We supply hydraulic power units and control blocks to builders of presses and machine tools. They need a size 10 (NG10) solenoid directional valve, four-way and three-position, that returns to a closed centre when power is cut.

1. Volume: 20,000 a year.
2. Mounting: ISO 4401-05 subplate, with four M6 x 40 screws on 54 x 46 mm, fitted from above. Ports in mm from the corner screw: P (27, 6.3), A (16.7, 21.4), B (37.3, 21.4), T (3.2, 32.5) and (50.8, 32.5); none over 11.2 mm in diameter. Some blocks connect only one T port.
3. Pressure: 350 bar at P, A and B; 160 bar at T.
4. Flow: switches 100 L/min at 350 bar with hot coils at 90% voltage. At most 10 bar lost on each path.
5. Leakage from P, centred at 350 bar: at most 0.2 L/min with oil of 30 mm²/s.
6. Supply: 230 V 50 Hz, one side powered at a time, continuous duty. At most 80 VA holding and 250 VA inrush.
7. Speed: over within 60 ms, back within 40 ms, 6,000 cycles an hour.
8. Connection: plain EN 175301-803 form A cable plugs, cable 8 to 10 mm, IP65.
9. Without power, a fitter can shift it with a small tool and at most 200 N, with T at up to 40 bar.
10. An electrical failure is repaired without opening the oil circuit.
11. Room: 260 mm long, 80 mm wide, 130 mm above the subplate. Mass at most 5.5 kg.
12. Oil: mineral, 15 to 100 mm²/s, cleanliness ISO 4406 21/19/16.
13. Production cost: at most 90 euros.

We turn, mill, hone, grind, wind coils, weld, assemble and test. Our suppliers offer castings, forgings, sintered parts, pressings, plastics and rubber mouldings, springs, heat treatment, plating and standard parts.

The designer's answer:

**What the brief asks of the valve**

The worst switching case is 100 L/min at 350 bar, just as the edges open. I estimate a flow force of about 80 N there. The worst case for the solenoid tubes is 160 bar, because they connect to T. At 20,000 a year, dies and moulds pay for themselves, but every valve must still fit 90 euros.

**Getting 100 L/min through a short stroke**

1. *A 16 mm spool with 3.5 mm of stroke each way.* An overlap of 1.5 mm closes the centre, so 2 mm opens: π × 16 × 2 = 100 mm². At 100 L/min that edge costs about 2.5 bar (discharge coefficient 0.7). A 12 mm spool would have to open 2.7 mm for the same area. Its stroke would be 4.2 mm, and a magnet is weakest at a long gap.

2. *Five galleries in the order T, B, P, A, T.* The T galleries are joined by an 11 mm arch (95 mm²) over the bore, since a block may connect only one T port. A hollow spool could join them instead, but even the whole section of its 9 mm neck is only 64 mm².

3. *A cast body of ductile iron GJS-600.* The galleries widen to 24 mm round a 16 mm bore. Drilling can't make that shape, and cross-drillings would need plugs that hold 350 bar. One sand core forms all the galleries. The cored webs are 5 mm between P and a work gallery, and 6.5 mm between work gallery and T. Machined recesses, 20 mm in diameter, set the control edges, because a cored edge isn't accurate enough for 1.5 mm of overlap.

4. *A spool of hardened 100Cr6, ground to match its honed bore with 4 microns of radial clearance.* Six grooves on each metering land balance side pressure. One lies in each overlap and leaves 1 mm of sealing length. The leak is then about 0.02 L/min an edge when concentric and 0.05 when the spool lies to one side. The tank necks are shaped as buckets, with 2.5 mm radii and a 35° ramp, to turn the return jet and offset its flow force.

**Finding the centre**

5. *One spring and one washer at each end.* Each washer rests on a body shoulder, and the spool's shoulders lie between the washers. The spool can't leave centre until a force beats one preload. The spring (1.5 mm wire, 4.5 coils, 3.7 N/mm) is compressed 7 mm at centre for 26 N, and 10.5 mm at full stroke for about 40 N.

**Pushing against 160 bar**

6. *Armatures that run in oil.* A dry magnet needs a sealed push pin. At 160 bar even a 4 mm pin is pushed back with 16 × 12.6 = 201 N, while I estimate a mean pull of only 56 N at the start of the stroke. With the tube full of oil, the pin needs no seal.

7. *AC magnets.* DC coils behind rectifiers would avoid eddy currents and buzz, but their current dies slowly through the diodes, and the valve must return in 40 ms. AC in turn asks for a copper shading ring in the pole face, slits in the armature and a laminated yoke.

8. *A welded tube.* Pole and rear stop are of ferritic stainless 430. Between them a 12 mm band of non-magnetic 316LN surrounds the working gap, since a magnetic band would carry flux past it. The tube is 28.5 mm outside and 24 mm inside. Hoop stress at 160 bar is 16 × (28.5² + 24²) / (28.5² − 24²) = 94 N/mm². The O-ring seat, 25 mm across, puts 7.9 kN on 8 mm of full M24 x 1.5 thread, about 20 N/mm² in shear.

9. *A nickel-plated armature.* Four slits of 2 mm break the eddy currents and give the oil 55 mm² to pass. The 50 microns of nickel take the wear and keep a non-magnetic gap at the pole, so the armature lets go.

10. *A hand override in each tube end.* The 5 mm pin is pushed out by T pressure. At 40 bar the fitter feels 78 N from oil, 40 N from the centring spring, 16 N from the far pin spring and about 9 N of seal drag: 143 N. The pin's head also stops the idle armature when the spool overshoots, after at most 1.2 mm.

**A coil that lifts off a closed tube**

11. *The coil slides over the tube, and one nut holds it.* The winding has 1850 turns of 0.335 mm wire. Peak flux is 230 / (4.44 × 50 × 1850) = 0.56 mWb. Two yoke legs of 4 x 46 mm carry it at 1.5 T, close to saturation. Fewer turns would raise both flux and current.

12. *Epoxy moulded over coil and yoke.* A 3 mm steel box round each potted coil would add about 17,700 mm² × 3 mm × 7.85 g/cm³ = 0.42 kg a side and take the valve to 5.7 kg, over the limit.

13. *A plastic coil nut*, for cost. Plastic settles under load, so a steel wave washer with 1.5 mm of spring travel keeps the yoke earthed to tube and body.

**How each piece is made**

- Body: shell-mould casting; machined, honed, ground and phosphated. It needs draft, core prints at both ends and stock on the fitting faces.
- Spool: turned, hardened, ground. It needs radii at the necks.
- Pole, rear stop, sleeve, armature: turned. Pole and armature are also milled. The tube needs weldable grades and stock for grinding over the seams.
- Push pins: sawn from hexagon bar, which lets oil past in a round bore. Override pins: cold-headed, then turned and ground.
- Washers, shading rings, blades, nameplate: stamped, with webs wider than the sheet is thick.
- Yoke plates and legs: stamped and interlocked. One plate outline serves both ends.
- Bobbin and coil nut: injection-moulded, with draft. The nut's thread core unscrews.
- Coil casing: transfer-moulded over the wound unit, with draft and a mandrel through the bore.
- Bought: O-rings, plugs with gaskets and screws, thread inserts, dowels, wire posts, wave washers, rivets, bleed plug and its sealing washer. Springs are coiled to our data.

**Order of assembly**

1. Stake the shading ring into the pole and grind the face. Weld sleeve to rear stop and hone them together.
2. Insert override pin with O-ring, pin spring and armature. Weld on the pole, grind the outside and pressure-test.
3. Fit posts, winding and blades to the bobbin, solder, add the yoke plates (one with its dowel, one with its earth blade) and the legs, and mould the casing.
4. Oil and insert the spool. Rivet on the nameplate and fit the bleed plug.
5. At each end add washer and spring, and screw in the tube with its O-ring and push pin.
6. Add earthing washer, seals, coil and nut. Test shifting and leakage.
7. Fit gaskets and plugs, then the port rings.

**Check against the brief**

1. Volume: the processes suit it, but capacity isn't shown. Cycle times have to be worked out, above all for 80,000 tube seams a year.
2. Mounting: met. Ports are 10.8 mm, with 11.2 allowed; the screw seats leave a 30 mm grip for M6 x 40; the arch joins both T ports.
3. Pressure: tubes hold a steady 160 bar by calculation, at 94 N/mm² against a yield of at least 205. Fatigue at their weld seams isn't shown and needs a pulse test. Body to be tested; I estimate 195 N/mm² where the P drilling breaks in, against a tensile strength of 600.
4. Flow and loss: to be tested. This is the main weak spot. The 80 N flow force is more than the mean pull leaves after the springs, so the crest of the pull and the spool's momentum must carry it through. I expect a limit near 110 L/min at 90% voltage in oil of 100 mm²/s. The pull must first be calculated over the whole stroke. If it falls short, the neck at P must be reshaped to cut flow force, as inrush leaves only 30 VA for a stronger magnet. Losses beyond the edge's 2.5 bar are still to be added up.
5. Leakage: two edges at 0.05 give 0.1 L/min; to be tested.
6. Supply: to be tested, with the coil's temperature at about 35 W. I estimate 65 VA holding and 220 VA inrush. The iron, at up to 1.6 T, has no reserve.
7. Speed and cycles: to be tested. The pin spring has an estimated fatigue factor of only 1.2; a free length under 40.5 mm must lower its stress.
8. Connection: the plug is form A with a Pg 11 gland. Its seal is drawn for 9 mm cable; the supplier has to confirm 8 to 10. IP65 to be tested.
9. Override: 143 N calculated without flow; to be tested. With 80 N of flow force as the edges open it's about 210 N, over the limit. The pin must become thinner: 4 mm would save 28 N. At 160 bar in T, oil alone pushes back with 314 N, so it can't be used there by hand.
10. Repair: met. The coil comes off after its nut.
11. Room and mass: met, at 236 x 70 x 114.5 mm without cables (limit 260 x 80 x 130), and 4.9 kg (limit 5.5).
12. Oil: NBR seals suit mineral oil. Wear and sticking at 4 microns of clearance, with the stated cleanliness, are to be tested.
13. Cost: not costed; parts and labour have to be added up against 90 euros before release. Cast galleries, stamped yokes and plastic nuts serve it. Matching each spool to its body costs time and means that spools can't be exchanged between valves.

design.py (build123d, millimetres) builds the pieces and their assembly, and ends with product, the parts list, where each made piece names the folder of its shop programs. Its other words: bodies: what moves as one, the first standing still; joins: how the copies of a body hold; joints: a tree, each at 0 in the pose drawn; stops: copies that meet at the end of a range; followers: pushed along until they touch; springs: their two ends; order: each copy with the way it comes from, and how far; show: about six seconds of the product at work; stands: false if it is held, hung or bolted down; mounted: what a wall, door or bench holds; part_of: the larger machine; yearly: how many are made in a year; spec: the ratings, loads, sizes and flows of such a product. Part 1 of 2:

FILE: design.py
"""Size 10 (NG10) 4/3 directional spool valve: closed centre, spring centred, two wet-armature AC solenoids."""
from math import acos, degrees, radians, tan

from build123d import *


BREAK, LEAD_IN, MOUTH_ANGLE = 0.5, 1, 60  # chamfers on turned edges, on threads and in the mouths of bores
PLAY = 0.2  # clearance of loose holes
POINT = 0.3  # length of a 118 degree drill point, in diameters

# Body
BODY_L, BODY_W, BODY_H, AXIS_Z = 92, 70, 76, 41
END = BODY_L / 2
FOOT_X, FOOT_H, FOOT_ANGLE = 40.5, 2.5, 30
MARK_X, MARK_Z, MARK, MARK_DEPTH = 24.5, 59, 12.5, 1.2
# Mounting face ISO 4401-05 (NG10), port P at the front; seats for ISO 4762 M6 x 40
FACE_X, FACE_Y, BOLT_DX, BOLT_DY = -2.5, -3, 54, 46
BOLTS = [(FACE_X + i * BOLT_DX / 2, FACE_Y + j * BOLT_DY / 2) for i, j in ((-1, -1), (1, -1), (1, 1), (-1, 1))]
ISO_PORTS = {"P": (27, 6.3), "A": (16.7, 21.4), "B": (37.3, 21.4), "TA": (3.2, 32.5), "TB": (50.8, 32.5)}
PORTS = {name: (FACE_X + BOLT_DX / 2 - x, FACE_Y - BOLT_DY / 2 + y) for name, (x, y) in ISO_PORTS.items()}
PORT_DEPTH = {"P": 38, "A": 20, "B": 20, "TA": 13, "TB": 26}
PORT_D, PORT_SEAT_D, PORT_SEAT_DEPTH = 10.8, 15.75, 1.35
BOLT_D, BOLT_HEAD_D, BOLT_GRIP = 6.6, 11, 30
BLEED_AT, BLEED_HEAD_D, BLEED_HEAD_H, BLEED_KEY = (31, FACE_Y), 12, 3, 4  # DIN 908 M8 x 1
BLEED_THREAD, BLEED_PITCH, BLEED_L, BLEED_DEPTH, BLEED_RING_D, BLEED_RING_T = 8, 1, 8, 12, 11.5, 1
RIVETS, RIVET_D, RIVET_L, RIVET_HEAD_D, RIVET_HEAD_H = [(9, FACE_Y + j * BOLT_DY / 2) for j in (-1, 1)], 3, 6, 5.4, 2  # ISO 8746
PLATE_T, PLATE_R, PLATE_HOLES = 0.8, 1, [(BOLTS, BOLT_HEAD_D), ([BLEED_AT], 15), (RIVETS, RIVET_D + PLAY)]
DOWEL_D, DOWEL_L, DOWEL_HOLE, DOWEL_DEPTH, DOWEL_Y, DOWEL_DROP = 3, 14, 3.4, 4.5, 10, 21.5

# Galleries along the bore, in the order T, B, P, A, T; a cored outline is circles (y, z, radius), the first joined to the others by tangents
BORE_D, STROKE, OVERLAP = 16, 3.5, 1.5
CORED_W, CORED_R, WORK_X, TANK_FROM, TANK_TO = 6, 2.4, 11, 20.5, 26
TANK_X = (TANK_FROM + TANK_TO) / 2
EDGE_D, WORK_W, OUTLET_W = 20, 8, 5  # machined control edges of A and B, and outlets to T
RECESSES = [(side * x, width) for side in (-1, 1) for x, width in ((WORK_X, WORK_W), (TANK_FROM, OUTLET_W))]
ARCH_Z, ARCH_D, ARCH_END = 63.5, 11, 37  # links the tank galleries
P_GALLERY = [(0, AXIS_Z, 12), (-20, 37, 8)]
WORK_GALLERY = [(0, AXIS_Z, 12), (-5, 18, 7)]
TANK_GALLERY, TANK_LEGS = [(-1.5, AXIS_Z, 12), (FACE_Y, ARCH_Z, 7)], {1: (4, 13, 7), -1: (5, 27, 7)}
SEAT_X, CHAMBER_D, TAP_DEPTH, TUBE_SEAT_D, VENT_D, VENT_DEPTH = 31, 22.5, 12.7, 25, 6, 21

# Spool, matched to its bore, and centring
SPOOL_D, NECK_D, NECK_R, STEM_R, SPOOL_END = BORE_D - 0.008, 9, 1, 0.4, 39
LAND_FROM, LAND_TO = WORK_X - WORK_W / 2 - OVERLAP, WORK_X + WORK_W / 2 + OVERLAP
BUCKET_R, RAMP_ANGLE = 2.5, 35  # the tank necks turn the return jet, which cancels its flow force
RAMP_FROM = TANK_TO - (SPOOL_D - NECK_D) / 2 / tan(radians(RAMP_ANGLE))
BALANCE_GROOVES, BALANCE_W, BALANCE_D = 6, 0.5, 15.4  # the first and last of a land lie in its overlaps
BALANCE_X = [LAND_FROM + OVERLAP / 2 + k * (WORK_W + OVERLAP) / (BALANCE_GROOVES - 1) for k in range(BALANCE_GROOVES)]
WASHER_D, WASHER_BORE, WASHER_T, NOTCHES, NOTCH_W, NOTCH_R = 19, NECK_D + 2 * STEM_R, 1.5, 4, 3, 7.2
SPRING_D, SPRING_WIRE, SPRING_COILS, SPRING_FREE, SPRING_L = 16, 1.5, 4.5, 25, 18

# Solenoid tube, of ferritic chrome steel whose resistivity keeps eddy currents low; lengths run outward from the body's end face
THREAD, PITCH, RELIEF_D, RELIEF_W = 24, 1.5, 21.8, 2.5  # M24 x 1.5 at both ends; the pole's relief carries its O-ring
TUBE_D, TUBE_BORE, SLIP = 28.5, 24, 0.04
NOSE, FLANGE_D, FLANGE_AF, FLANGE_L, POLE_FACE = -11.5, 35, 32, 4.5, 22
WASHER_ROOM_D, WASHER_ROOM_L, SPRING_ROOM_D, PIN_BORE, PIN_AF = 20, 3, 17, 5, 4  # the washer stays clear of the pole when the spool overshoots
SPRING_SEAT = SEAT_X + WASHER_T + SPRING_L - END
SHADE_D, SHADE_BORE, SHADE_T, SHADE_DEPTH = 18, 15, 1, 1.8  # groove of the shading ring
STAKES, STAKE_ARC, STAKE_REACH, DENT_W, DENT_DEPTH = 4, 20, 0.6, 1.1, 0.3
SLEEVE_FROM, SLEEVE_TO = 18, 30
ARMATURE_D, ARMATURE_L, SLITS, SLIT_W, SLIT_ROOT = TUBE_BORE - 0.18, 20, 4, 2, 5  # before plating
ARMATURE_AT = POLE_FACE + STROKE
PIN_L = END + ARMATURE_AT - SPOOL_END
STOP_FLOOR, STOP_SHOULDER, STOP_CHAMFER, STOP_THREAD_END = 52, 55, 2, 66.5
TIP_D, TIP_END, OVERRIDE_MOUTH = 16.5, 72, 6
OVERRIDE_BORE = OVERRIDE_MOUTH - 2 * BREAK
OVERRIDE_D, OVERRIDE_L, DIMPLE_D, DIMPLE_DEPTH = OVERRIDE_BORE - 0.05, 19.6, 2.5, 0.7
OVERRIDE_HEAD_D, OVERRIDE_HEAD_L, GROOVE_AT, GROOVE_D, GROOVE_W = 10, 1.8, 13, 3.3, 1.3
PIN_SPRING_D, PIN_SPRING_WIRE, PIN_SPRING_COILS, PIN_SPRING_FREE, POCKET_D, POCKET_DEPTH = 6.5, 0.7, 17.5, 40.5, 7, 17
POCKET_FLOOR = ARMATURE_AT + ARMATURE_L - POCKET_DEPTH
PIN_SPRING_L = STOP_FLOOR - OVERRIDE_HEAD_L - POCKET_FLOOR
OVERRIDE_TRAVEL = STOP_FLOOR - OVERRIDE_HEAD_L - ARMATURE_L - POLE_FACE

# Coil; x runs outward from the body's end face, z up from the tube's axis
COIL_L, COIL_W, COIL_H, COIL_R, COIL_EDGE, COIL_BORE, DRAFT = 46.5, 66.5, 56.5, 2, 1.2, TUBE_D + PLAY, 0.6
SLOPE = tan(radians(DRAFT))
HUMP_Z, HUMP_TOP, HUMP_FOOT = 34.5, 35, 46
BOSS_D, BOSS_END = 35, 51
SOCKET_X, SOCKET_L, SOCKET_W, SOCKET_Z = 25.25, 31, 28, 44.5
LABEL_W, LABEL_H, FLUTE_W, FLUTE_PITCH = 24, 7.5, 2, 22
INNER_SEAT_D, INNER_SEAT_DEPTH, OUTER_SEAT_D, OUTER_SEAT_DEPTH, SHUT_OFF = 40, 1.6, 30.9, 2, 0.5
EARTHING_BORE, EARTHING_H = 29, 1  # a wave washer between flange and bare yoke earths tube and body
YOKE_FROM, YOKE_L, YOKE_W, YOKE_H, YOKE_T = FLANGE_L + EARTHING_H, 39, 63, 52, 5
LEG_T, LEG_H, LEG_TIGHT, BAY_W, BAY_Z, PEG = 4, 46, 0.04, 30, 20.5, 2
YOKE_X, BOBBIN_L = YOKE_FROM + YOKE_L / 2, YOKE_L - 2 * YOKE_T
CHEEK_T, CHEEK_D, WINDING_D, WINDING_BORE = 2, 52, 50, 31
CHEEK_ROOT, BOBBIN_MOUTH = BOBBIN_L / 2 - CHEEK_T, COIL_BORE + BOBBIN_L * SLOPE
CHEEK_RIM = CHEEK_ROOT + (CHEEK_D - WINDING_BORE) / 2 * SLOPE
WINDING_ROOM = [(-CHEEK_ROOT, WINDING_BORE / 2), (CHEEK_ROOT, WINDING_BORE / 2), (CHEEK_RIM, CHEEK_D / 2), (-CHEEK_RIM, CHEEK_D / 2)]
LUG_W, LUG_T, LUG_FROM, LUG_TO, ARM_TIGHT, GATE_W = 23, 4, 22, 32, 0.08, 4
LEAD_Y, LEAD_W, LEAD_T, CHANNEL_DEPTH, LEADS = 4.5, 1.5, 0.5, 1, [(-1, 15), (1, 24)]  # side and height at which start and finish leave the winding
POST_D, POST_L, POST_TIGHT, WRAP_D, WRAP_L = 1, 8, 0.01, 2.6, 3
LUG_BACK, CHANNEL_FLOOR = -CHEEK_RIM - LUG_T, -CHEEK_ROOT - CHANNEL_DEPTH
# Socket and plug EN 175301-803 (DIN 43650) form A
PLUG_X, BLADE_PITCH, BLADE_W, BLADE_T, BLADE_H, BLADE_R = 27, 18, 6.3, 0.8, 12, 1
ARM_Z, ARM_W, KEY_D, KEY_Z, BEND_R, EARTH_FOOT, INSERT_D, INSERT_L = 29, 3, 2, 39, 0.8, 17, 4, 8
BLADE_TOP, POST_Y = SOCKET_Z + BLADE_H, (BLADE_PITCH - BLADE_T - WRAP_D) / 2
ARM_SHOULDER = YOKE_X - CHEEK_RIM - PLUG_X
ARM_TIP = ARM_SHOULDER - LUG_T - WRAP_L
BLADE_OUTLINE = [(ARM_TIP, ARM_Z - ARM_W / 2), (BLADE_W / 2, ARM_Z - ARM_W / 2), (BLADE_W / 2, BLADE_TOP), (-BLADE_W / 2, BLADE_TOP),
                 (-BLADE_W / 2, LUG_TO), (ARM_SHOULDER, LUG_TO), (ARM_SHOULDER, ARM_Z + ARM_W / 2), (ARM_TIP, ARM_Z + ARM_W / 2)]
EARTH_REACH = YOKE_FROM + YOKE_L + BLADE_T / 2 - PLUG_X - BLADE_PITCH / 2
PLUG_W, PLUG_R, PLUG_FOOT, PLUG_TOP, SCREW_SEAT, SCREW_WELL_D = 27, 2, 1.5, 29, 26.5, 6.8
PANEL_DEPTH, PANEL_RIM, PLUG_PANELS = 0.5, 1, [(18, 18, 13.5), (7, 9, 3)]  # z, length, height
SCREW_D, SCREW_L, SCREW_HEAD_D, SCREW_HEAD_H, CROSS_W, CROSS_DEPTH = 3, 32, 5.6, 2.4, 0.7, 1.4  # ISO 7045
GLAND_Z, BARREL_D, BARREL_END, GLAND_HEAD, GLAND_END = 17.5, 22, 29, 31, 35
GLAND_D, GLAND_AF, SCALLOP_R, GLAND_BORE = 23.5, 20.5, 11, 12.5
GLAND_THREAD, GLAND_FOOT, GROMMET_L, CABLE_D = 18.6, 22, 6, 9  # Pg 11
GASKET_W, GASKET_H, GASKET_T = 29.5, 5, 1.8

# Coil nut; lengths run from the face that clamps the coil
NUT_D, NUT_L, NUT_CONE, NUT_FACE_D, RIBS, RIB_TO, RIB_H, RIB_W = 33, 20, 16, 26, 64, 13, 0.6, 1
NUT_THREAD_FROM, NUT_THREAD_TO, NUT_LIP = 6, 16, 2.5


def stepped(start, *steps):
    """Half section of a round piece: from start, each (diameter, up to)."""
    points = [(0, start)]
    for d, to in steps:
        points += [(d / 2, points[-1][1]), (d / 2, to)]
    return [*points, (0, points[-1][1])]


def rims(part, *circles):
    """The round edges of a turned piece at each (diameter, z)."""
    return [e for e in part.edges().filter_by(GeomType.CIRCLE) for d, z in circles if abs(2 * e.radius - d) + abs(e.arc_center.Z - z) < 1e-3]


UP = (Align.CENTER, Align.CENTER, Align.MIN)
DOWN = (Align.CENTER, Align.CENTER, Align.MAX)


def galleries():
    """The oil passages that the sand core leaves."""
    cored = [(0, CORED_W, P_GALLERY)]
    for side in (-1, 1):
        cored += [(side * WORK_X, CORED_W, WORK_GALLERY), (side * TANK_X, TANK_TO - TANK_FROM, [*TANK_GALLERY, TANK_LEGS[side]])]
    with BuildPart() as core:
        for x, width, circles in cored:
            with BuildSketch(Plane.YZ.offset(x)):
                for y, z, r in circles:
                    with Locations((y, z)):
                        Circle(r)
                for branch in circles[1:]:
                    Polygon(*duct(circles[0], branch), align=None)
            extrude(amount=width / 2, both=True)
        fillet(core.faces().filter_by(Axis.X).edges(), CORED_R)
        with BuildSketch(Plane.YZ.offset(-TANK_X)):
            with Locations((FACE_Y, ARCH_Z)):
                Circle(ARCH_D / 2)
        extrude(amount=TANK_X + ARCH_END)
        fillet(core.faces().sort_by(Axis.X)[-1].edges(), 2)
    return core.part


def duct(a, b):
    """The four points where the outer tangents touch two circles (y, z, radius)."""
    run = Vector(b[:2]) - Vector(a[:2])
    angle = degrees(acos((a[2] - b[2]) / run.length))
    return [Vector(c[:2]) + run.normalized().rotate(Axis.Z, way * angle) * c[2] for c, way in ((a, -1), (b, -1), (b, 1), (a, 1))]


def mark_panels():
    """The two sunk panels that are cast in the front face."""
    with BuildPart() as panels:
        with BuildSketch(Plane.XZ.offset(BODY_W / 2)):
            with Locations((-MARK_X, MARK_Z), (MARK_X, MARK_Z)):
                RectangleRounded(MARK, MARK, 1.2)
        extrude(amount=-MARK_DEPTH, taper=15)
    return panels.part


def make_body():
    with BuildPart() as body:
        with BuildSketch(Plane.XZ):
            Polygon((0, 0), (FOOT_X - FOOT_H * tan(radians(FOOT_ANGLE)), 0), (FOOT_X, FOOT_H), (END, FOOT_H), (END, BODY_H), (0, BODY_H), align=None)
            mirror(about=Plane.YZ)
        extrude(amount=BODY_W / 2, both=True)
        add([galleries(), mark_panels()], mode=Mode.SUBTRACT)
        # Spool bore with its control edges
        with Locations(Pos(0, 0, AXIS_Z) * Rot(0, 90, 0)):
            Cylinder(BORE_D / 2, BODY_L, mode=Mode.SUBTRACT)
            for x, width in RECESSES:
                with Locations((0, 0, x)):
                    Cylinder(EDGE_D / 2, width, mode=Mode.SUBTRACT)
        # Spring chambers with their vents to T, tube threads and dowel holes
        with Locations(*[Plane((side * END, 0, AXIS_Z), (0, 0, -1), (side, 0, 0)) for side in (-1, 1)]):
            CounterBoreHole(CHAMBER_D / 2, THREAD / 2, TAP_DEPTH, END - SEAT_X)
            CounterSinkHole(TUBE_SEAT_D / 2, TUBE_SEAT_D / 2 + BREAK, RELIEF_W, MOUTH_ANGLE)
            with Locations((0, 0, SEAT_X - END)):
                Cone(BORE_D / 2, BORE_D / 2 + BREAK, BREAK / tan(radians(MOUTH_ANGLE / 2)), align=DOWN, mode=Mode.SUBTRACT)
            with GridLocations(BORE_D, 0, 2, 1):
                Cylinder(VENT_D / 2, VENT_DEPTH, align=DOWN, mode=Mode.SUBTRACT)
            with Locations((DOWEL_DROP, DOWEL_Y)):
                Hole(DOWEL_HOLE / 2, DOWEL_DEPTH)
        # Ports with O-ring seats
        for name, at in PORTS.items():
            with Locations(Pos(*at) * Rot(180, 0, 0)):
                CounterBoreHole(PORT_D / 2, PORT_SEAT_D / 2, PORT_SEAT_DEPTH, PORT_DEPTH[name])
            with Locations((*at, PORT_DEPTH[name])):
                Cone(PORT_D / 2, 0, POINT * PORT_D, align=UP, mode=Mode.SUBTRACT)
        # Bolt holes, bleed port and rivet holes
        with Locations((0, 0, BODY_H)):
            with Locations(*BOLTS):
                CounterBoreHole(BOLT_D / 2, BOLT_HEAD_D / 2, BODY_H - BOLT_GRIP)
            with Locations(BLEED_AT):
                Hole(BLEED_THREAD / 2, BLEED_DEPTH)
            with Locations(*RIVETS):
                Hole(RIVET_D / 2, RIVET_L)
    return body.part


def make_nameplate():
    with BuildPart() as plate:
        with BuildSketch():
            RectangleRounded(BODY_L, BODY_W, PLATE_R)
            for places, d in PLATE_HOLES:
                with Locations(*places):
                    Circle(d / 2, mode=Mode.SUBTRACT)
        extrude(amount=PLATE_T)
    return plate.part


def make_spool():
    """Two metering lands, and a guide land at each end."""
    with BuildPart() as spool:
        with BuildSketch(Plane.XZ):
            Polygon(*stepped(0, (NECK_D, LAND_FROM), (SPOOL_D, LAND_TO), (NECK_D, TANK_TO), (SPOOL_D, SEAT_X), (NECK_D, SPOOL_END)), align=None)
            Polygon((NECK_D / 2, RAMP_FROM), (SPOOL_D / 2, TANK_TO), (NECK_D / 2, TANK_TO), align=None)
            with Locations(*[(BORE_D / 2, x) for x in BALANCE_X]):
                Rectangle(BORE_D - BALANCE_D, BALANCE_W, mode=Mode.SUBTRACT)
        revolve(axis=Axis.Z)
        for x, radius in ((LAND_FROM, NECK_R), (LAND_TO, BUCKET_R), (RAMP_FROM, BUCKET_R), (SEAT_X, STEM_R)):
            fillet(rims(spool, (NECK_D, x)), radius)
        chamfer(rims(spool, (SPOOL_D, SEAT_X), (NECK_D, SPOOL_END)), BREAK)
        mirror(about=Plane.XY)
    return spool.part


def make_spring_washer():
    with BuildPart() as washer:
        with BuildSketch():
            Circle(WASHER_D / 2)
            with PolarLocations(WASHER_D / 2, NOTCHES):  # the notches vent the tube to T
                SlotOverall(WASHER_D - 2 * NOTCH_R, NOTCH_W, mode=Mode.SUBTRACT)
            Circle(WASHER_BORE / 2, mode=Mode.SUBTRACT)
        extrude(amount=WASHER_T)
    return washer.part


def ring(d, bore, length, align=UP):
    with BuildPart() as tube:
        Cylinder(d / 2, length, align=align)
        Hole(bore / 2)
    return tube.part


def make_centring_spring():
    return ring(SPRING_D, SPRING_D - 2 * SPRING_WIRE, SPRING_L)


def make_pin_spring():
    """Returns the override pin, and keeps armature and push pin against the spool."""
    return ring(PIN_SPRING_D, PIN_SPRING_D - 2 * PIN_SPRING_WIRE, PIN_SPRING_L)


def pole_blank():
    with BuildPart() as pole:
        with BuildSketch(Plane.XZ):
            Polygon(*stepped(NOSE, (THREAD, -RELIEF_W), (RELIEF_D, 0), (FLANGE_D, FLANGE_L), (TUBE_D, SLEEVE_FROM), (TUBE_BORE - SLIP, POLE_FACE)), align=None)
            Polygon(*stepped(NOSE, (WASHER_ROOM_D, NOSE + WASHER_ROOM_L), (SPRING_ROOM_D, SPRING_SEAT), (PIN_BORE, POLE_FACE)), align=None, mode=Mode.SUBTRACT)
        revolve(axis=Axis.Z)
        chamfer(rims(pole, (THREAD, NOSE)), LEAD_IN)
        with Locations((0, 0, POLE_FACE - SHADE_DEPTH)):
            add(ring(SHADE_D, SHADE_BORE, SHADE_DEPTH), mode=Mode.SUBTRACT)
        with BuildSketch():  # spanner hexagon
            RegularPolygon(FLANGE_AF / 2, 6, major_radius=False)
        extrude(amount=2 * POLE_FACE, both=True, mode=Mode.INTERSECT)
    return pole.part


def make_pole():
    """Each stake sinks a dent in the face and drives a lug over the shading ring."""
    root = (SHADE_BORE / 2, POLE_FACE - DENT_DEPTH)
    with BuildPart() as pole:
        add(pole_blank())
        for k in range(STAKES):
            section = Plane.XZ.rotated((0, 0, 360 * k / STAKES))
            with BuildSketch(section), Locations(root):
                Rectangle(DENT_W, DENT_DEPTH, align=(Align.MAX, Align.MIN))
            revolve(axis=Axis.Z, revolution_arc=STAKE_ARC, mode=Mode.SUBTRACT)
            with BuildSketch(section), Locations(root):
                Rectangle(STAKE_REACH, SHADE_DEPTH - SHADE_T - DENT_DEPTH, align=(Align.MIN, Align.MAX))
            revolve(axis=Axis.Z, revolution_arc=STAKE_ARC)
    return pole.part


def make_shading_ring():
    return ring(SHADE_D - PLAY / 2, SHADE_BORE + PLAY, SHADE_T)


def make_sleeve():
    """The non-magnetic band, butt-welded through its whole wall at both ends."""
    return ring(TUBE_D, TUBE_BORE, SLEEVE_TO - SLEEVE_FROM)


def make_rear_stop():
    with BuildPart() as stop:
        with BuildSketch(Plane.XZ):
            Polygon(*stepped(SLEEVE_TO, (TUBE_D, STOP_SHOULDER), (RELIEF_D, STOP_SHOULDER + RELIEF_W), (THREAD, STOP_THREAD_END), (TIP_D, TIP_END)), align=None)
            Polygon(*stepped(SLEEVE_TO, (TUBE_BORE, STOP_FLOOR), (OVERRIDE_BORE, TIP_END)), align=None, mode=Mode.SUBTRACT)
        revolve(axis=Axis.Z)
        chamfer(rims(stop, (THREAD, STOP_THREAD_END)), LEAD_IN)
        chamfer(rims(stop, (TUBE_D, STOP_SHOULDER)), STOP_CHAMFER)  # leads the coil on
        chamfer(rims(stop, (TIP_D, TIP_END), (OVERRIDE_BORE, STOP_FLOOR), (OVERRIDE_BORE, TIP_END)), BREAK)
    return stop.part


def make_armature():
    """Its hard, non-magnetic nickel skin keeps iron off iron in the bore and on the pole."""
    with BuildPart() as armature:
        Cylinder(ARMATURE_D / 2, ARMATURE_L, align=UP)
        chamfer(armature.edges().filter_by(GeomType.CIRCLE), BREAK)
        with Locations((0, 0, ARMATURE_L)):
            Hole(POCKET_D / 2, POCKET_DEPTH)
        with PolarLocations(SLIT_ROOT, SLITS):  # the slits break the eddy currents and let oil past
            Box(ARMATURE_D / 2, SLIT_W, ARMATURE_L, align=(Align.MIN, Align.CENTER, Align.MIN), mode=Mode.SUBTRACT)
    return armature.part


def make_push_pin():
    with BuildPart() as pin:
        with BuildSketch():
            RegularPolygon(PIN_AF / 2, 6, major_radius=False)
        extrude(amount=PIN_L)
    return pin.part


def make_override_pin():
    """Its head is also the stop of the idle armature when the spool overshoots."""
    with BuildPart() as pin:
        with BuildSketch(Plane.XZ):
            Polygon(*stepped(-OVERRIDE_HEAD_L, (OVERRIDE_HEAD_D, 0), (OVERRIDE_D, GROOVE_AT - GROOVE_W / 2), (GROOVE_D, GROOVE_AT + GROOVE_W / 2), (OVERRIDE_D, OVERRIDE_L)), align=None)
            Polygon((0, OVERRIDE_L - DIMPLE_DEPTH), (DIMPLE_D / 2, OVERRIDE_L), (0, OVERRIDE_L), align=None, mode=Mode.SUBTRACT)
        revolve(axis=Axis.Z)
        chamfer(rims(pin, (OVERRIDE_D, OVERRIDE_L)), BREAK / 2)
    return pin.part


def lead_channels():
    """They keep the leads below the cheek's face, clear of the layers, and let them through the lug."""
    with BuildPart() as channels:
        for side, start in LEADS:
            for x, z in ((CHANNEL_FLOOR, start), (LUG_BACK, ARM_Z - LEAD_T / 2)):
                with Locations((x, side * LEAD_Y, z)):
                    Box(-x, LEAD_W, CHEEK_D - z, align=(Align.MIN, Align.CENTER, Align.MIN))
    return channels.part


def make_bobbin():
    half, mouth = BOBBIN_L / 2, BOBBIN_MOUTH / 2
    with BuildPart() as bobbin:
        with BuildSketch():
            Polygon((-half, mouth), (0, COIL_BORE / 2), (half, mouth), (half, CHEEK_D / 2), (-half, CHEEK_D / 2), align=None)
            Polygon(*WINDING_ROOM, align=None, mode=Mode.SUBTRACT)
        revolve(axis=Axis.X)
        # Pegs centre the yoke's plates and shut their slits against the resin
        with Locations(Plane.XZ), GridLocations(BOBBIN_L + YOKE_T, BOBBIN_MOUTH + PEG, 2, 2):
            Box(YOKE_T, PEG, PEG)
        # Lug with slots for the blades and holes for the wire posts
        with BuildSketch(Plane.YZ.offset(LUG_BACK)):
            with Locations((0, (LUG_FROM + LUG_TO) / 2)):
                RectangleRounded(LUG_W, LUG_TO - LUG_FROM, 0.5)
            with Locations((-BLADE_PITCH / 2, ARM_Z), (BLADE_PITCH / 2, ARM_Z)):
                Rectangle(BLADE_T, ARM_W - ARM_TIGHT, mode=Mode.SUBTRACT)
            with Locations((-POST_Y, ARM_Z), (POST_Y, ARM_Z)):
                Circle((POST_D - POST_TIGHT) / 2, mode=Mode.SUBTRACT)
        extrude(amount=LUG_T)
        add(lead_channels(), mode=Mode.SUBTRACT)
    return bobbin.part


def make_wire_post():
    with BuildPart() as post:
        Cylinder(POST_D / 2, POST_L, align=UP)
    return post.part


def make_winding():
    riser, back, low, high = -CHEEK_ROOT, LUG_BACK - WRAP_L, ARM_Z - LEAD_T / 2, ARM_Z + LEAD_T / 2
    with BuildPart() as winding:
        with BuildSketch():
            Polygon(*WINDING_ROOM, align=None)
            Rectangle(BOBBIN_L, WINDING_D, mode=Mode.INTERSECT)
        revolve(axis=Axis.X)
        # Each lead rises, sleeved, in its channel and ends in a soldered wrap on its post; wire and sleeve are drawn as one strip
        for side, start in LEADS:
            with BuildSketch(Plane.XZ.offset(-side * LEAD_Y)):
                Polygon((CHANNEL_FLOOR, start), (0, start), (0, start + LEAD_T), (riser, start + LEAD_T), (riser, high), (back, high), (back, low), (CHANNEL_FLOOR, low), align=None)
            extrude(amount=LEAD_W / 2, both=True)
            with BuildSketch(Plane.YZ.offset(LUG_BACK)):
                with Locations((side * (LEAD_Y + POST_Y) / 2, ARM_Z)):
                    Rectangle(POST_Y - LEAD_Y, LEAD_T)
                with Locations((side * POST_Y, ARM_Z)):
                    RectangleRounded(WRAP_D, WRAP_D, POST_D / 2)
                    Circle(POST_D / 2, mode=Mode.SUBTRACT)
            extrude(amount=-WRAP_L)
    return winding.part


def make_yoke():
    """End plate of the flux frame; the slit keeps it from being a shorted turn round the tube."""
    with BuildPart() as yoke:
        with BuildSketch(Plane.YZ):
            RectangleRounded(YOKE_W, YOKE_H, 1)
            Circle(COIL_BORE / 2, mode=Mode.SUBTRACT)
            Rectangle(PEG, BOBBIN_MOUTH + 2 * PEG, mode=Mode.SUBTRACT)
            with Locations((0, YOKE_H / 2)):  # slit, and bay for the bobbin's lug
                Rectangle(PEG, YOKE_H, mode=Mode.SUBTRACT)
                RectangleRounded(BAY_W, YOKE_H - 2 * BAY_Z, 1, mode=Mode.SUBTRACT)
            with GridLocations(YOKE_W, 0, 2, 1):
                Rectangle(2 * LEG_T, LEG_H - LEG_TIGHT, mode=Mode.SUBTRACT)
            with Locations((DOWEL_Y, -DOWEL_DROP)):
                Circle(DOWEL_D / 2, mode=Mode.SUBTRACT)
        extrude(amount=YOKE_T / 2, both=True)
    return yoke.part


def make_yoke_leg():
    """Driven into the tight notches of both end plates, and locked there by the casing."""
    with BuildPart() as leg:
        Box(YOKE_L, LEG_T, LEG_H)
    return leg.part


def make_earthing_washer():
    return ring(FLANGE_D, EARTHING_BORE, EARTHING_H)


def make_terminal():
    with BuildPart() as blade:
        with BuildSketch() as outline:
            Polygon(*BLADE_OUTLINE, align=None)
            fillet(outline.vertices().filter_by_position(Axis.X, -BLADE_W, BLADE_W), BLADE_R)
            with Locations((0, KEY_Z)):  # keys the blade in the casing
                Circle(KEY_D / 2, mode=Mode.SUBTRACT)
        extrude(amount=BLADE_T / 2, both=True)
    return blade.part


def make_earth_terminal():
    with BuildPart() as blade:
        with BuildSketch(Plane.XZ):
            with BuildLine():
                FilletPolyline((0, BLADE_TOP), (0, ARM_Z), (EARTH_REACH, ARM_Z), (EARTH_REACH, EARTH_FOOT), radius=BEND_R + BLADE_T / 2)
            trace(line_width=BLADE_T)
        extrude(amount=BLADE_W / 2, both=True)
        fillet(blade.edges().filter_by(Axis.X).group_by(Axis.Z)[-1], BLADE_R)
        with Locations(Pos(0, 0, KEY_Z) * Rot(0, 90, 0)):
            Hole(KEY_D / 2)
    return blade.part


def make_insert():
    return ring(INSERT_D, SCREW_D, INSERT_L, DOWN)


CORE_AT, SOCKET_AT, EARTH_AT = Pos(YOKE_X, 0, 0), Pos(PLUG_X, 0, SOCKET_Z), Pos(PLUG_X + BLADE_PITCH / 2, 0, 0)
BLADES_AT = [Pos(PLUG_X, side * BLADE_PITCH / 2) * Rot(90, 0, 0) for side in (-1, 1)]
POSTS_AT = [CORE_AT * Pos(-CHEEK_RIM, side * POST_Y, ARM_Z) * Rot(0, -90, 0) for side in (-1, 1)]
YOKES_AT = [CORE_AT * Pos(side * (BOBBIN_L + YOKE_T) / 2, 0, 0) * Rot(turn, 0, 0) for side, turn in ((-1, 0), (1, 180))]  # inner, outer
LEGS_AT = [CORE_AT * Pos(0, side * (YOKE_W - LEG_T) / 2, 0) for side in (-1, 1)]
DOWEL_AT = Pos(YOKE_FROM + YOKE_T, DOWEL_Y, -DOWEL_DROP) * Rot(0, -90, 0)


def wound_unit():
    """All that the casing is moulded over."""
    pairs = [(YOKES_AT, make_yoke()), (LEGS_AT, make_yoke_leg()), (POSTS_AT, make_wire_post()), (BLADES_AT, make_terminal())]
    return [CORE_AT * make_bobbin(), CORE_AT * make_winding(), DOWEL_AT * make_dowel(), EARTH_AT * make_earth_terminal(), SOCKET_AT * make_insert(),
            *[at * piece for places, piece in pairs for at in places]]


def mould_pins():
    """What the mould's mandrel and the insert's pin keep free of resin."""
    with BuildPart() as hollows:
        with Locations(CORE_AT * Rot(0, 90, 0)):
            Cylinder((COIL_BORE + WINDING_BORE) / 4, YOKE_L)
        with Locations(SOCKET_AT):
            Cylinder(INSERT_D / 2, INSERT_L, align=DOWN)
    return list(hollows.solids())


def casing_outside():
    with BuildPart() as casing:
        with BuildSketch(Plane.YZ.offset(COIL_L)) as outline:
            Rectangle(COIL_W, COIL_H)
            Polygon((-HUMP_FOOT / 2, COIL_H / 2), (HUMP_FOOT / 2, COIL_H / 2), (HUMP_TOP / 2, HUMP_Z), (-HUMP_TOP / 2, HUMP_Z), align=None)
            fillet(outline.vertices(), COIL_R)
        extrude(amount=-COIL_L)
        draft(casing.faces().filter_by(GeomType.PLANE).filter_by(Axis.X, reverse=True), Plane.YZ.offset(COIL_L), -DRAFT)
        fillet(casing.faces().sort_by(Axis.X)[-1].edges(), COIL_EDGE)
        # Socket and nut boss
        with BuildSketch(Plane.XY.offset(HUMP_Z - 1)):
            with Locations((SOCKET_X, 0)):
                RectangleRounded(SOCKET_L, SOCKET_W, COIL_EDGE)
        extrude(amount=SOCKET_Z - HUMP_Z + 1, taper=1)
        for side, width, places in ((1, LABEL_W, [0]), (-1, FLUTE_W, [-FLUTE_PITCH / 2, FLUTE_PITCH / 2])):  # label panel, flutes
            with BuildSketch(Plane.YZ.offset(SOCKET_X + side * SOCKET_L / 2)):
                with Locations(*[(y, (HUMP_Z + SOCKET_Z) / 2) for y in places]):
                    RectangleRounded(width, LABEL_H, BREAK)
            extrude(amount=PANEL_DEPTH, both=True, mode=Mode.SUBTRACT)
        with BuildSketch(Plane.YZ.offset(COIL_L)):
            Circle(BOSS_D / 2)
        extrude(amount=BOSS_END - COIL_L, taper=1)
        # Drafted mouths for the pole's flange and the tube, each with a seal seat
        inner, outer = Plane((0, 0, 0), (0, 0, -1), (-1, 0, 0)), Plane.YZ.offset(BOSS_END)
        for face, r, depth, seat_d, seat_depth in ((inner, FLANGE_D / 2 + BREAK, YOKE_FROM, INNER_SEAT_D, INNER_SEAT_DEPTH),
                                                   (outer, COIL_BORE / 2 + SHUT_OFF, BOSS_END - YOKE_FROM - YOKE_L, OUTER_SEAT_D, OUTER_SEAT_DEPTH)):
            with Locations(face):
                Cone(r, r + 2 * depth * SLOPE, depth, align=DOWN, mode=Mode.SUBTRACT)
                Hole(seat_d / 2, seat_depth)
    return casing.part


def make_coil_casing():
    with BuildPart() as casing:
        add(casing_outside())
        add(wound_unit() + mould_pins(), mode=Mode.SUBTRACT)
    return casing.part


def make_coil_nut():
    r, mouth, eye = NUT_D / 2, TUBE_D / 2 + PLAY, TIP_D / 2 + PLAY
    with BuildPart() as nut:
        with BuildSketch(Plane.XZ) as section:
            Polygon((mouth, 0), (r, 0), (r - NUT_CONE * SLOPE, NUT_CONE), (NUT_FACE_D / 2, NUT_L), (eye, NUT_L), (eye, NUT_L - NUT_LIP),
                    (THREAD / 2, NUT_THREAD_TO), (THREAD / 2, NUT_THREAD_FROM), (mouth - NUT_THREAD_FROM * SLOPE, NUT_THREAD_FROM - BREAK), align=None)
            fillet([v for v in section.vertices() if v.Y >= NUT_CONE and v.X >= NUT_FACE_D / 2], 1.5)
        revolve(axis=Axis.Z)
        with BuildSketch():
            with PolarLocations(r, RIBS):
                Rectangle(2 * RIB_H, RIB_W)
        extrude(amount=RIB_TO, taper=1)
    return nut.part


def blade_slots():
    with BuildSketch() as slots:
        with GridLocations(0, BLADE_PITCH, 1, 2):
            Rectangle(BLADE_W + 2 * PLAY, BLADE_T)
        with Locations((BLADE_PITCH / 2, 0)):
            Rectangle(BLADE_T, BLADE_W + 2 * PLAY)
    return slots.sketch


def make_plug():
    """Bought with its contacts, whose jaws are the three slots"""
    with BuildPart() as plug:
        with BuildSketch(Plane.XY.offset(PLUG_FOOT)):
            RectangleRounded(PLUG_W, PLUG_W, PLUG_R)
        extrude(amount=PLUG_TOP - PLUG_FOOT)
        fillet(plug.edges().group_by(Axis.Z)[-1], PLUG_R / 2)
        with BuildSketch(Plane.YZ):
            with Locations((0, GLAND_Z)):
                Circle(BARREL_D / 2)
        extrude(amount=BARREL_END)
        fillet(plug.edges().group_by(Axis.X)[-1], PLUG_R / 2)
        with Locations(Pos(BARREL_END, 0, GLAND_Z) * Rot(0, 90, 0)):
            CounterBoreHole(CABLE_D / 2, GLAND_THREAD / 2, BARREL_END - GLAND_FOOT + GROMMET_L, BARREL_END - PLUG_W / 2 + PLUG_R)
        with Locations((0, 0, PLUG_TOP)):
            CounterBoreHole(SCREW_D / 2 + PLAY, SCREW_WELL_D / 2, PLUG_TOP - SCREW_SEAT)
        for z, length, height in PLUG_PANELS:
            with Locations((0, 0, z)), GridLocations(0, PLUG_W, 1, 2):
                Box(length, 2 * PANEL_DEPTH, height, mode=Mode.SUBTRACT)
        z, length, height = PLUG_PANELS[0]  # a raised field stands in the large panel
        with BuildSketch(*[Plane.XZ.offset(side * (PLUG_W / 2 - PANEL_DEPTH)) for side in (-1, 1)]), Locations((0, z)):
            RectangleRounded(length - 2 * PANEL_RIM, height - 2 * PANEL_RIM, PANEL_RIM)
        extrude(amount=PANEL_DEPTH / 2, both=True)
        extrude(blade_slots(), amount=BLADE_H + BREAK, mode=Mode.SUBTRACT)
    return plug.part


def make_gland_nut():
    with BuildPart() as nut:
        with BuildSketch(Plane.XY.offset(GLAND_HEAD - GLAND_FOOT)) as head:
            Circle(GLAND_D / 2)
            with PolarLocations(GLAND_AF / 2 + SCALLOP_R, 6, start_angle=-10):
                Circle(SCALLOP_R, mode=Mode.SUBTRACT)
            fillet(head.vertices(), BREAK)
        extrude(amount=GLAND_END - GLAND_HEAD)
        Cylinder(GLAND_THREAD / 2, GLAND_HEAD - GLAND_FOOT, align=UP)
        Hole(GLAND_BORE / 2)
    return nut.part


def make_grommet():
    return ring(GLAND_THREAD - PLAY, CABLE_D, GROMMET_L)


def make_plug_gasket():
    with BuildPart() as gasket:
        with BuildSketch():
            RectangleRounded(GASKET_W, GASKET_W, PLUG_R + BREAK)
        extrude(amount=GASKET_H)
        fillet(gasket.faces().filter_by(Axis.Z).edges(), BREAK)
        with BuildSketch(Plane.XY.offset(GASKET_T)):
            RectangleRounded(PLUG_W, PLUG_W, PLUG_R)
        extrude(amount=GASKET_H, mode=Mode.SUBTRACT)
        extrude(blade_slots(), amount=GASKET_H, mode=Mode.SUBTRACT)
        Hole(SCREW_D / 2 + PLAY)
    return gasket.part


def make_plug_screw():
    with BuildPart() as screw:
        Cylinder(SCREW_D / 2, SCREW_L, align=DOWN)
        Cylinder(SCREW_HEAD_D / 2, SCREW_HEAD_H, align=UP)
        fillet(rims(screw, (SCREW_HEAD_D, SCREW_HEAD_H)), SCREW_HEAD_H / 2)
        with Locations((0, 0, SCREW_HEAD_H)), PolarLocations(0, 2, angular_range=180):
            Box(SCREW_D, CROSS_W, CROSS_DEPTH, align=DOWN, mode=Mode.SUBTRACT)
    return screw.part


def make_bleed_screw():
    with BuildPart() as screw:
        Cylinder(BLEED_THREAD / 2, BLEED_L, align=DOWN)
        Cylinder(BLEED_HEAD_D / 2, BLEED_HEAD_H, align=UP)
        chamfer(rims(screw, (BLEED_HEAD_D, BLEED_HEAD_H), (BLEED_THREAD, -BLEED_L)), BREAK)
        with BuildSketch():
            RegularPolygon(BLEED_KEY / 2, 6, major_radius=False)
        extrude(amount=BLEED_HEAD_H, mode=Mode.SUBTRACT)
    return screw.part


def make_sealing_ring():
    return ring(BLEED_RING_D, BLEED_THREAD + PLAY, BLEED_RING_T)


def make_drive_rivet():
    with BuildPart() as rivet:
        Cylinder(RIVET_D / 2, RIVET_L, align=DOWN)
        Cylinder(RIVET_HEAD_D / 2, RIVET_HEAD_H, align=UP)
        fillet(rims(rivet, (RIVET_HEAD_D, RIVET_HEAD_H)), RIVET_HEAD_H - BREAK)
    return rivet.part


def make_dowel():
    """Stands in the coil, so that the body's face is free for the tube's spanner."""
    with BuildPart() as dowel:
        Cylinder(DOWEL_D / 2, DOWEL_L, align=UP)
        chamfer(rims(dowel, (DOWEL_D, DOWEL_L)), BREAK)
    return dowel.part


def make_o_ring(bore, cord):
    with BuildPart() as o_ring:
        Torus((bore + cord) / 2, cord / 2)
    return o_ring.part


SIDES = [Rot(0, 0, turn) * Pos(END, 0, AXIS_Z) for turn in (0, 180)]  # right, left
PLUGS = [side * SOCKET_AT for side in SIDES]


def on_axis(at, piece):
    """A copy in each solenoid, so far out from the body's end face."""
    return [side * Pos(at, 0, 0) * Rot(0, 90, 0) * piece for side in SIDES]

if __name__ == "__main__":
    blade, plug, gland_nut, casing = make_terminal(), make_plug(), make_gland_nut(), make_coil_casing()
    gland = Pos(GLAND_FOOT, 0, GLAND_Z) * Rot(0, 90, 0)
    assembly = Compound(children=[
        Location() * make_body(),  # Body-1
        Pos(0, 0, AXIS_Z) * Rot(0, 90, 0) * make_spool(),  # Spool-1
        Pos(0, 0, BODY_H) * make_nameplate(),  # Nameplate-1
        *[Pos(*at, BODY_H + PLATE_T) * make_drive_rivet() for at in RIVETS],  # Drive rivet
        Pos(*BLEED_AT, BODY_H + BLEED_RING_T) * make_bleed_screw(),  # Bleed screw-1
        Pos(*BLEED_AT, BODY_H) * make_sealing_ring(),  # Sealing ring-1
        *[Pos(*at, PORT_SEAT_DEPTH - 1.78 / 2) * make_o_ring(12.42, 1.78) for at in PORTS.values()],  # Port O-ring
        *on_axis(SEAT_X - END, make_spring_washer()),  # Spring washer
        *on_axis(SPRING_SEAT - SPRING_L, make_centring_spring()),  # Centring spring
        *on_axis(SPOOL_END - END, make_push_pin()),  # Push pin
        *on_axis(0, make_pole()),  # Pole
        *on_axis(-RELIEF_W / 2, make_o_ring(21.5, 2)),  # Tube O-ring
        *on_axis(POLE_FACE - SHADE_DEPTH, make_shading_ring()),  # Shading ring
        *on_axis(SLEEVE_FROM, make_sleeve()),  # Sleeve
        *on_axis(0, make_rear_stop()),  # Rear stop
        *on_axis(ARMATURE_AT, make_armature()),  # Armature
        *on_axis(POCKET_FLOOR, make_pin_spring()),  # Pin spring
        *on_axis(STOP_FLOOR, make_override_pin()),  # Override pin
        *on_axis(STOP_FLOOR + GROOVE_AT, make_o_ring(3.2, 1)),  # Override O-ring
        *[side * DOWEL_AT * make_dowel() for side in SIDES],  # Dowel
        *[side * CORE_AT * make_bobbin() for side in SIDES],  # Bobbin
        *[side * CORE_AT * make_winding() for side in SIDES],  # Winding
        *[side * at * make_wire_post() for side in SIDES for at in POSTS_AT],  # Wire post
        *[side * at * make_yoke() for side in SIDES for at in YOKES_AT],  # Yoke
        *[side * at * make_yoke_leg() for side in SIDES for at in LEGS_AT],  # Yoke leg
        *[side * at * blade for side in SIDES for at in BLADES_AT],  # Terminal
        *[side * EARTH_AT * make_earth_terminal() for side in SIDES],  # Earth terminal
        *[at * make_insert() for at in PLUGS],  # Insert
        *[side * casing for side in SIDES],  # Coil casing
        *on_axis(FLANGE_L, make_earthing_washer()),  # Earthing washer
        *on_axis(INNER_SEAT_DEPTH / 2, make_o_ring(36, 2)),  # Inner coil seal
        *on_axis(BOSS_END - OUTER_SEAT_DEPTH / 2, make_o_ring(28, 1.5)),  # Outer coil seal
        *on_axis(BOSS_END, make_coil_nut()),  # Coil nut
        *[at * make_plug_gasket() for at in PLUGS],  # Plug gasket
        PLUGS[0] * plug,  # Black plug-1
        PLUGS[1] * plug,  # Grey plug-1
        PLUGS[0] * gland * gland_nut,  # Black gland nut-1
        PLUGS[1] * gland * gland_nut,  # Grey gland nut-1
        *[at * gland * Pos(0, 0, -GROMMET_L) * make_grommet() for at in PLUGS],  # Grommet
        *[at * Pos(0, 0, SCREW_SEAT) * make_plug_screw() for at in PLUGS],  # Plug screw
    ])


def made(folder, material, finish, **more):
    return {"folder": folder, "material": material, "finish": finish, **more}


def thread(male, d, pitch, start, end):
    return {"male": male, "d": d, "pitch": pitch, "from": list(start), "to": list(end)}


def port(name):
    return [*PORTS[name], 3]


def slide(name, x, way, low, high, **more):
    return {"name": name, "type": "slide", "on": "frame", "moves": name, "at": [way * x, 0, AXIS_Z], "axis": [way, 0, 0], "range": [low, high], **more}


def put(copies, way, travel=45):
    return {"put": copies, "from": way, "travel": travel}


def both(piece, n):
    """The two copies of a piece in coil n."""
    return [f"{piece}-{2 * n - 1}", f"{piece}-{2 * n}"]


def solenoid_joins(n):
    inner, outer = yokes = both("Yoke", n)
    contacts, legs = both("Terminal", n) + both("Wire post", n), both("Yoke leg", n)
    pairs = [("Sleeve", "Pole", "weld"), ("Sleeve", "Rear stop", "weld"),  # laser butt seams through the wall, ground flush
             ("Pole", "Shading ring", "stake"), ("Winding", "Bobbin", "linked"),
             *[("Coil casing", inside, "overmould") for inside in ("Bobbin", "Winding", "Earth terminal", "Insert", "Dowel")]]
    return [*[[f"{a}-{n}", f"{b}-{n}", how] for a, b, how in pairs],
            [f"Dowel-{n}", inner, "press"], [f"Earth terminal-{n}", outer, "weld"],  # spot weld
            *[[contact, f"Bobbin-{n}", "press"] for contact in contacts],  # a light push fit that holds until the casing is moulded
            *[[contact, f"Winding-{n}", "solder"] for contact in contacts],  # post, wrap and the blade's tail are one joint
            *[[f"Coil casing-{n}", inside, "overmould"] for inside in yokes + legs + contacts]]


def tube_steps(n, way):
    outside, inside = [way, 0, 0], [-way, 0, 0]
    pin = [{"put": [f"Override pin-{n}"]}, put([f"Override O-ring-{n}"], outside)]
    pole = [{"put": [f"Pole-{n}"]}, put([f"Shading ring-{n}"], outside)]
    shell = [{"put": [f"Rear stop-{n}"]}, put([f"Sleeve-{n}"], inside)]  # welded on a mandrel, then honed as one
    tube = [{"put": [f"@shell {n}"]}, put([f"@pin {n}"], inside, 60), put([f"Pin spring-{n}"], inside),
            put([f"Armature-{n}"], inside), put([f"@pole {n}"], inside), put([f"Tube O-ring-{n}"], inside), put([f"Push pin-{n}"], inside)]
    return [*[{"group": f"{name} {n}", "steps": steps} for name, steps in (("pin", pin), ("pole", pole), ("shell", shell), ("tube", tube))],
            put([f"Spring washer-{n}"], outside), put([f"Centring spring-{n}"], outside), put([f"@tube {n}"], outside)]


def coil_steps(n, way):
    outside, inside, colour = [way, 0, 0], [-way, 0, 0], ("Black", "Grey")[n - 1]
    inner, outer = both("Yoke", n)
    wound = [{"put": [f"Bobbin-{n}"]}, put(both("Wire post", n), inside), {"put": [f"Winding-{n}"], "in_place": "wound"}, put(both("Terminal", n), outside)]
    pinned = [{"put": [inner]}, put([f"Dowel-{n}"], inside)]
    earthed = [{"put": [outer]}, put([f"Earth terminal-{n}"], outside)]
    coil = [{"put": [f"@wound {n}"]}, put([f"@pinned {n}"], inside), put([f"@earthed {n}"], outside),
            *[put([leg], [0, side * way, 0]) for leg, side in zip(both("Yoke leg", n), (-1, 1))],
            put([f"Insert-{n}"], ABOVE), put([f"Coil casing-{n}"], ABOVE, 80)]  # the casing is moulded in place, with the insert on a pin of the mould
    plug = [{"put": [f"{colour} plug-1"]}, put([f"Grommet-{n}"], outside), put([f"{colour} gland nut-1"], outside)]
    return [*[{"group": f"{name} {n}", "steps": steps} for name, steps in (("wound", wound), ("pinned", pinned), ("earthed", earthed), ("coil", coil), ("plug", plug))],
            *[put([copy], outside, 80) for copy in (f"Earthing washer-{n}", f"Inner coil seal-{n}", f"@coil {n}", f"Outer coil seal-{n}", f"Coil nut-{n}")],
            *[put([copy], ABOVE) for copy in (f"Plug gasket-{n}", f"@plug {n}", f"Plug screw-{n}")]]


ABOVE, BELOW = [0, 0, 1], [0, 0, -1]
PORT_RINGS = [f"Port O-ring-{n + 1}" for n in range(len(PORTS))]
ENDS = ((1, 1), (2, -1))  # copy number, and the way out along x
PLUG_UNIT = "EN 175301-803 form A cable plug 2P+E 250 V 10 A with Pg 11 gland, "

product = {
    "name": "NG10 double-solenoid directional valve",
    "yearly": 20000,
    "pieces": {
        "Body": made("body", "ductile iron GJS-600", "blackened steel", threads=[  # the finish is dark phosphate
            *[thread(False, THREAD, PITCH, (way * END, 0, AXIS_Z), (way * (END - TAP_DEPTH), 0, AXIS_Z)) for _, way in ENDS],
            thread(False, BLEED_THREAD, BLEED_PITCH, (*BLEED_AT, BODY_H), (*BLEED_AT, BODY_H - BLEED_DEPTH))]),
        "Spool": made("spool", "bearing steel 100Cr6", "steel"),
        "Nameplate": made("nameplate", "aluminium 5052-H32", "aluminium"),
        "Spring washer": made("spring_washer", "steel DC01", "steel"),
        "Centring spring": made("spring", "spring steel", "steel"),
        "Pin spring": made("pin_spring", "spring steel", "steel"),
        "Push pin": made("push_pin", "stainless steel 303", "stainless steel"),
        "Pole": made("pole", "stainless steel 430", "stainless steel", set=True, threads=[thread(True, THREAD, PITCH, (0, 0, NOSE), (0, 0, -RELIEF_W))]),
        "Shading ring": made("shading_ring", "copper", "copper"),
        "Sleeve": made("sleeve", "stainless steel 316LN", "stainless steel"),
        "Rear stop": made("rear_stop", "stainless steel 430", "stainless steel", threads=[thread(True, THREAD, PITCH, (0, 0, STOP_SHOULDER + RELIEF_W), (0, 0, STOP_THREAD_END))]),
        "Armature": made("armature", "stainless steel 430", "nickel"),
        "Override pin": made("override_pin", "stainless steel 304", "stainless steel"),
        "Bobbin": made("bobbin", "PA6-GF30 V0", "white plastic"),
        "Winding": made("winding", "copper winding", "copper"),
        "Yoke": made("yoke", "electrical steel M400-50A", "steel"),
        "Yoke leg": made("yoke_leg", "electrical steel M400-50A", "steel"),
        "Terminal": made("terminal", "brass C260", "tin"),
        "Earth terminal": made("earth_terminal", "stainless steel 304", "stainless steel"),
        "Coil casing": made("coil_casing", "epoxy moulding compound", "#38363a plastic"),
        "Coil nut": made("coil_nut", "PA6-GF30", "#2c2b2e plastic", threads=[thread(False, THREAD, PITCH, (0, 0, NUT_THREAD_FROM), (0, 0, NUT_THREAD_TO))]),
        "Drive rivet": {"bought": "ISO 8746 round-head grooved pin 3 x 6", "material": "stainless steel 304", "finish": "nickel"},
        "Bleed screw": {"bought": "DIN 908 M8x1 socket screw plug", "material": "steel", "finish": "zinc steel",
                        "threads": [thread(True, BLEED_THREAD, BLEED_PITCH, (0, 0, 0), (0, 0, -BLEED_L))]},
        "Sealing ring": {"bought": "DIN 7603 A 8 x 11.5 x 1 sealing washer", "material": "aluminium", "finish": "aluminium"},
        "Port O-ring": {"bought": "ORING 12.42x1.78", "material": "rubber NBR"},  # 90 Shore A
        "Tube O-ring": {"bought": "ORING 21.5x2", "material": "rubber NBR"},  # 90 Shore A
        "Override O-ring": {"bought": "ORING 3.2x1", "material": "rubber NBR"},  # 90 Shore A
        "Inner coil seal": {"bought": "ORING 36x2", "material": "rubber NBR"},
        "Outer coil seal": {"bought": "ORING 28x1.5", "material": "rubber NBR"},
        "Dowel": {"bought": "ISO 8745 half-length grooved pin 3 x 14", "material": "stainless steel 303", "finish": "stainless steel"},
        "Wire post": {"bought": "tinned bobbin pin 1 x 8", "material": "brass C260", "finish": "tin"},
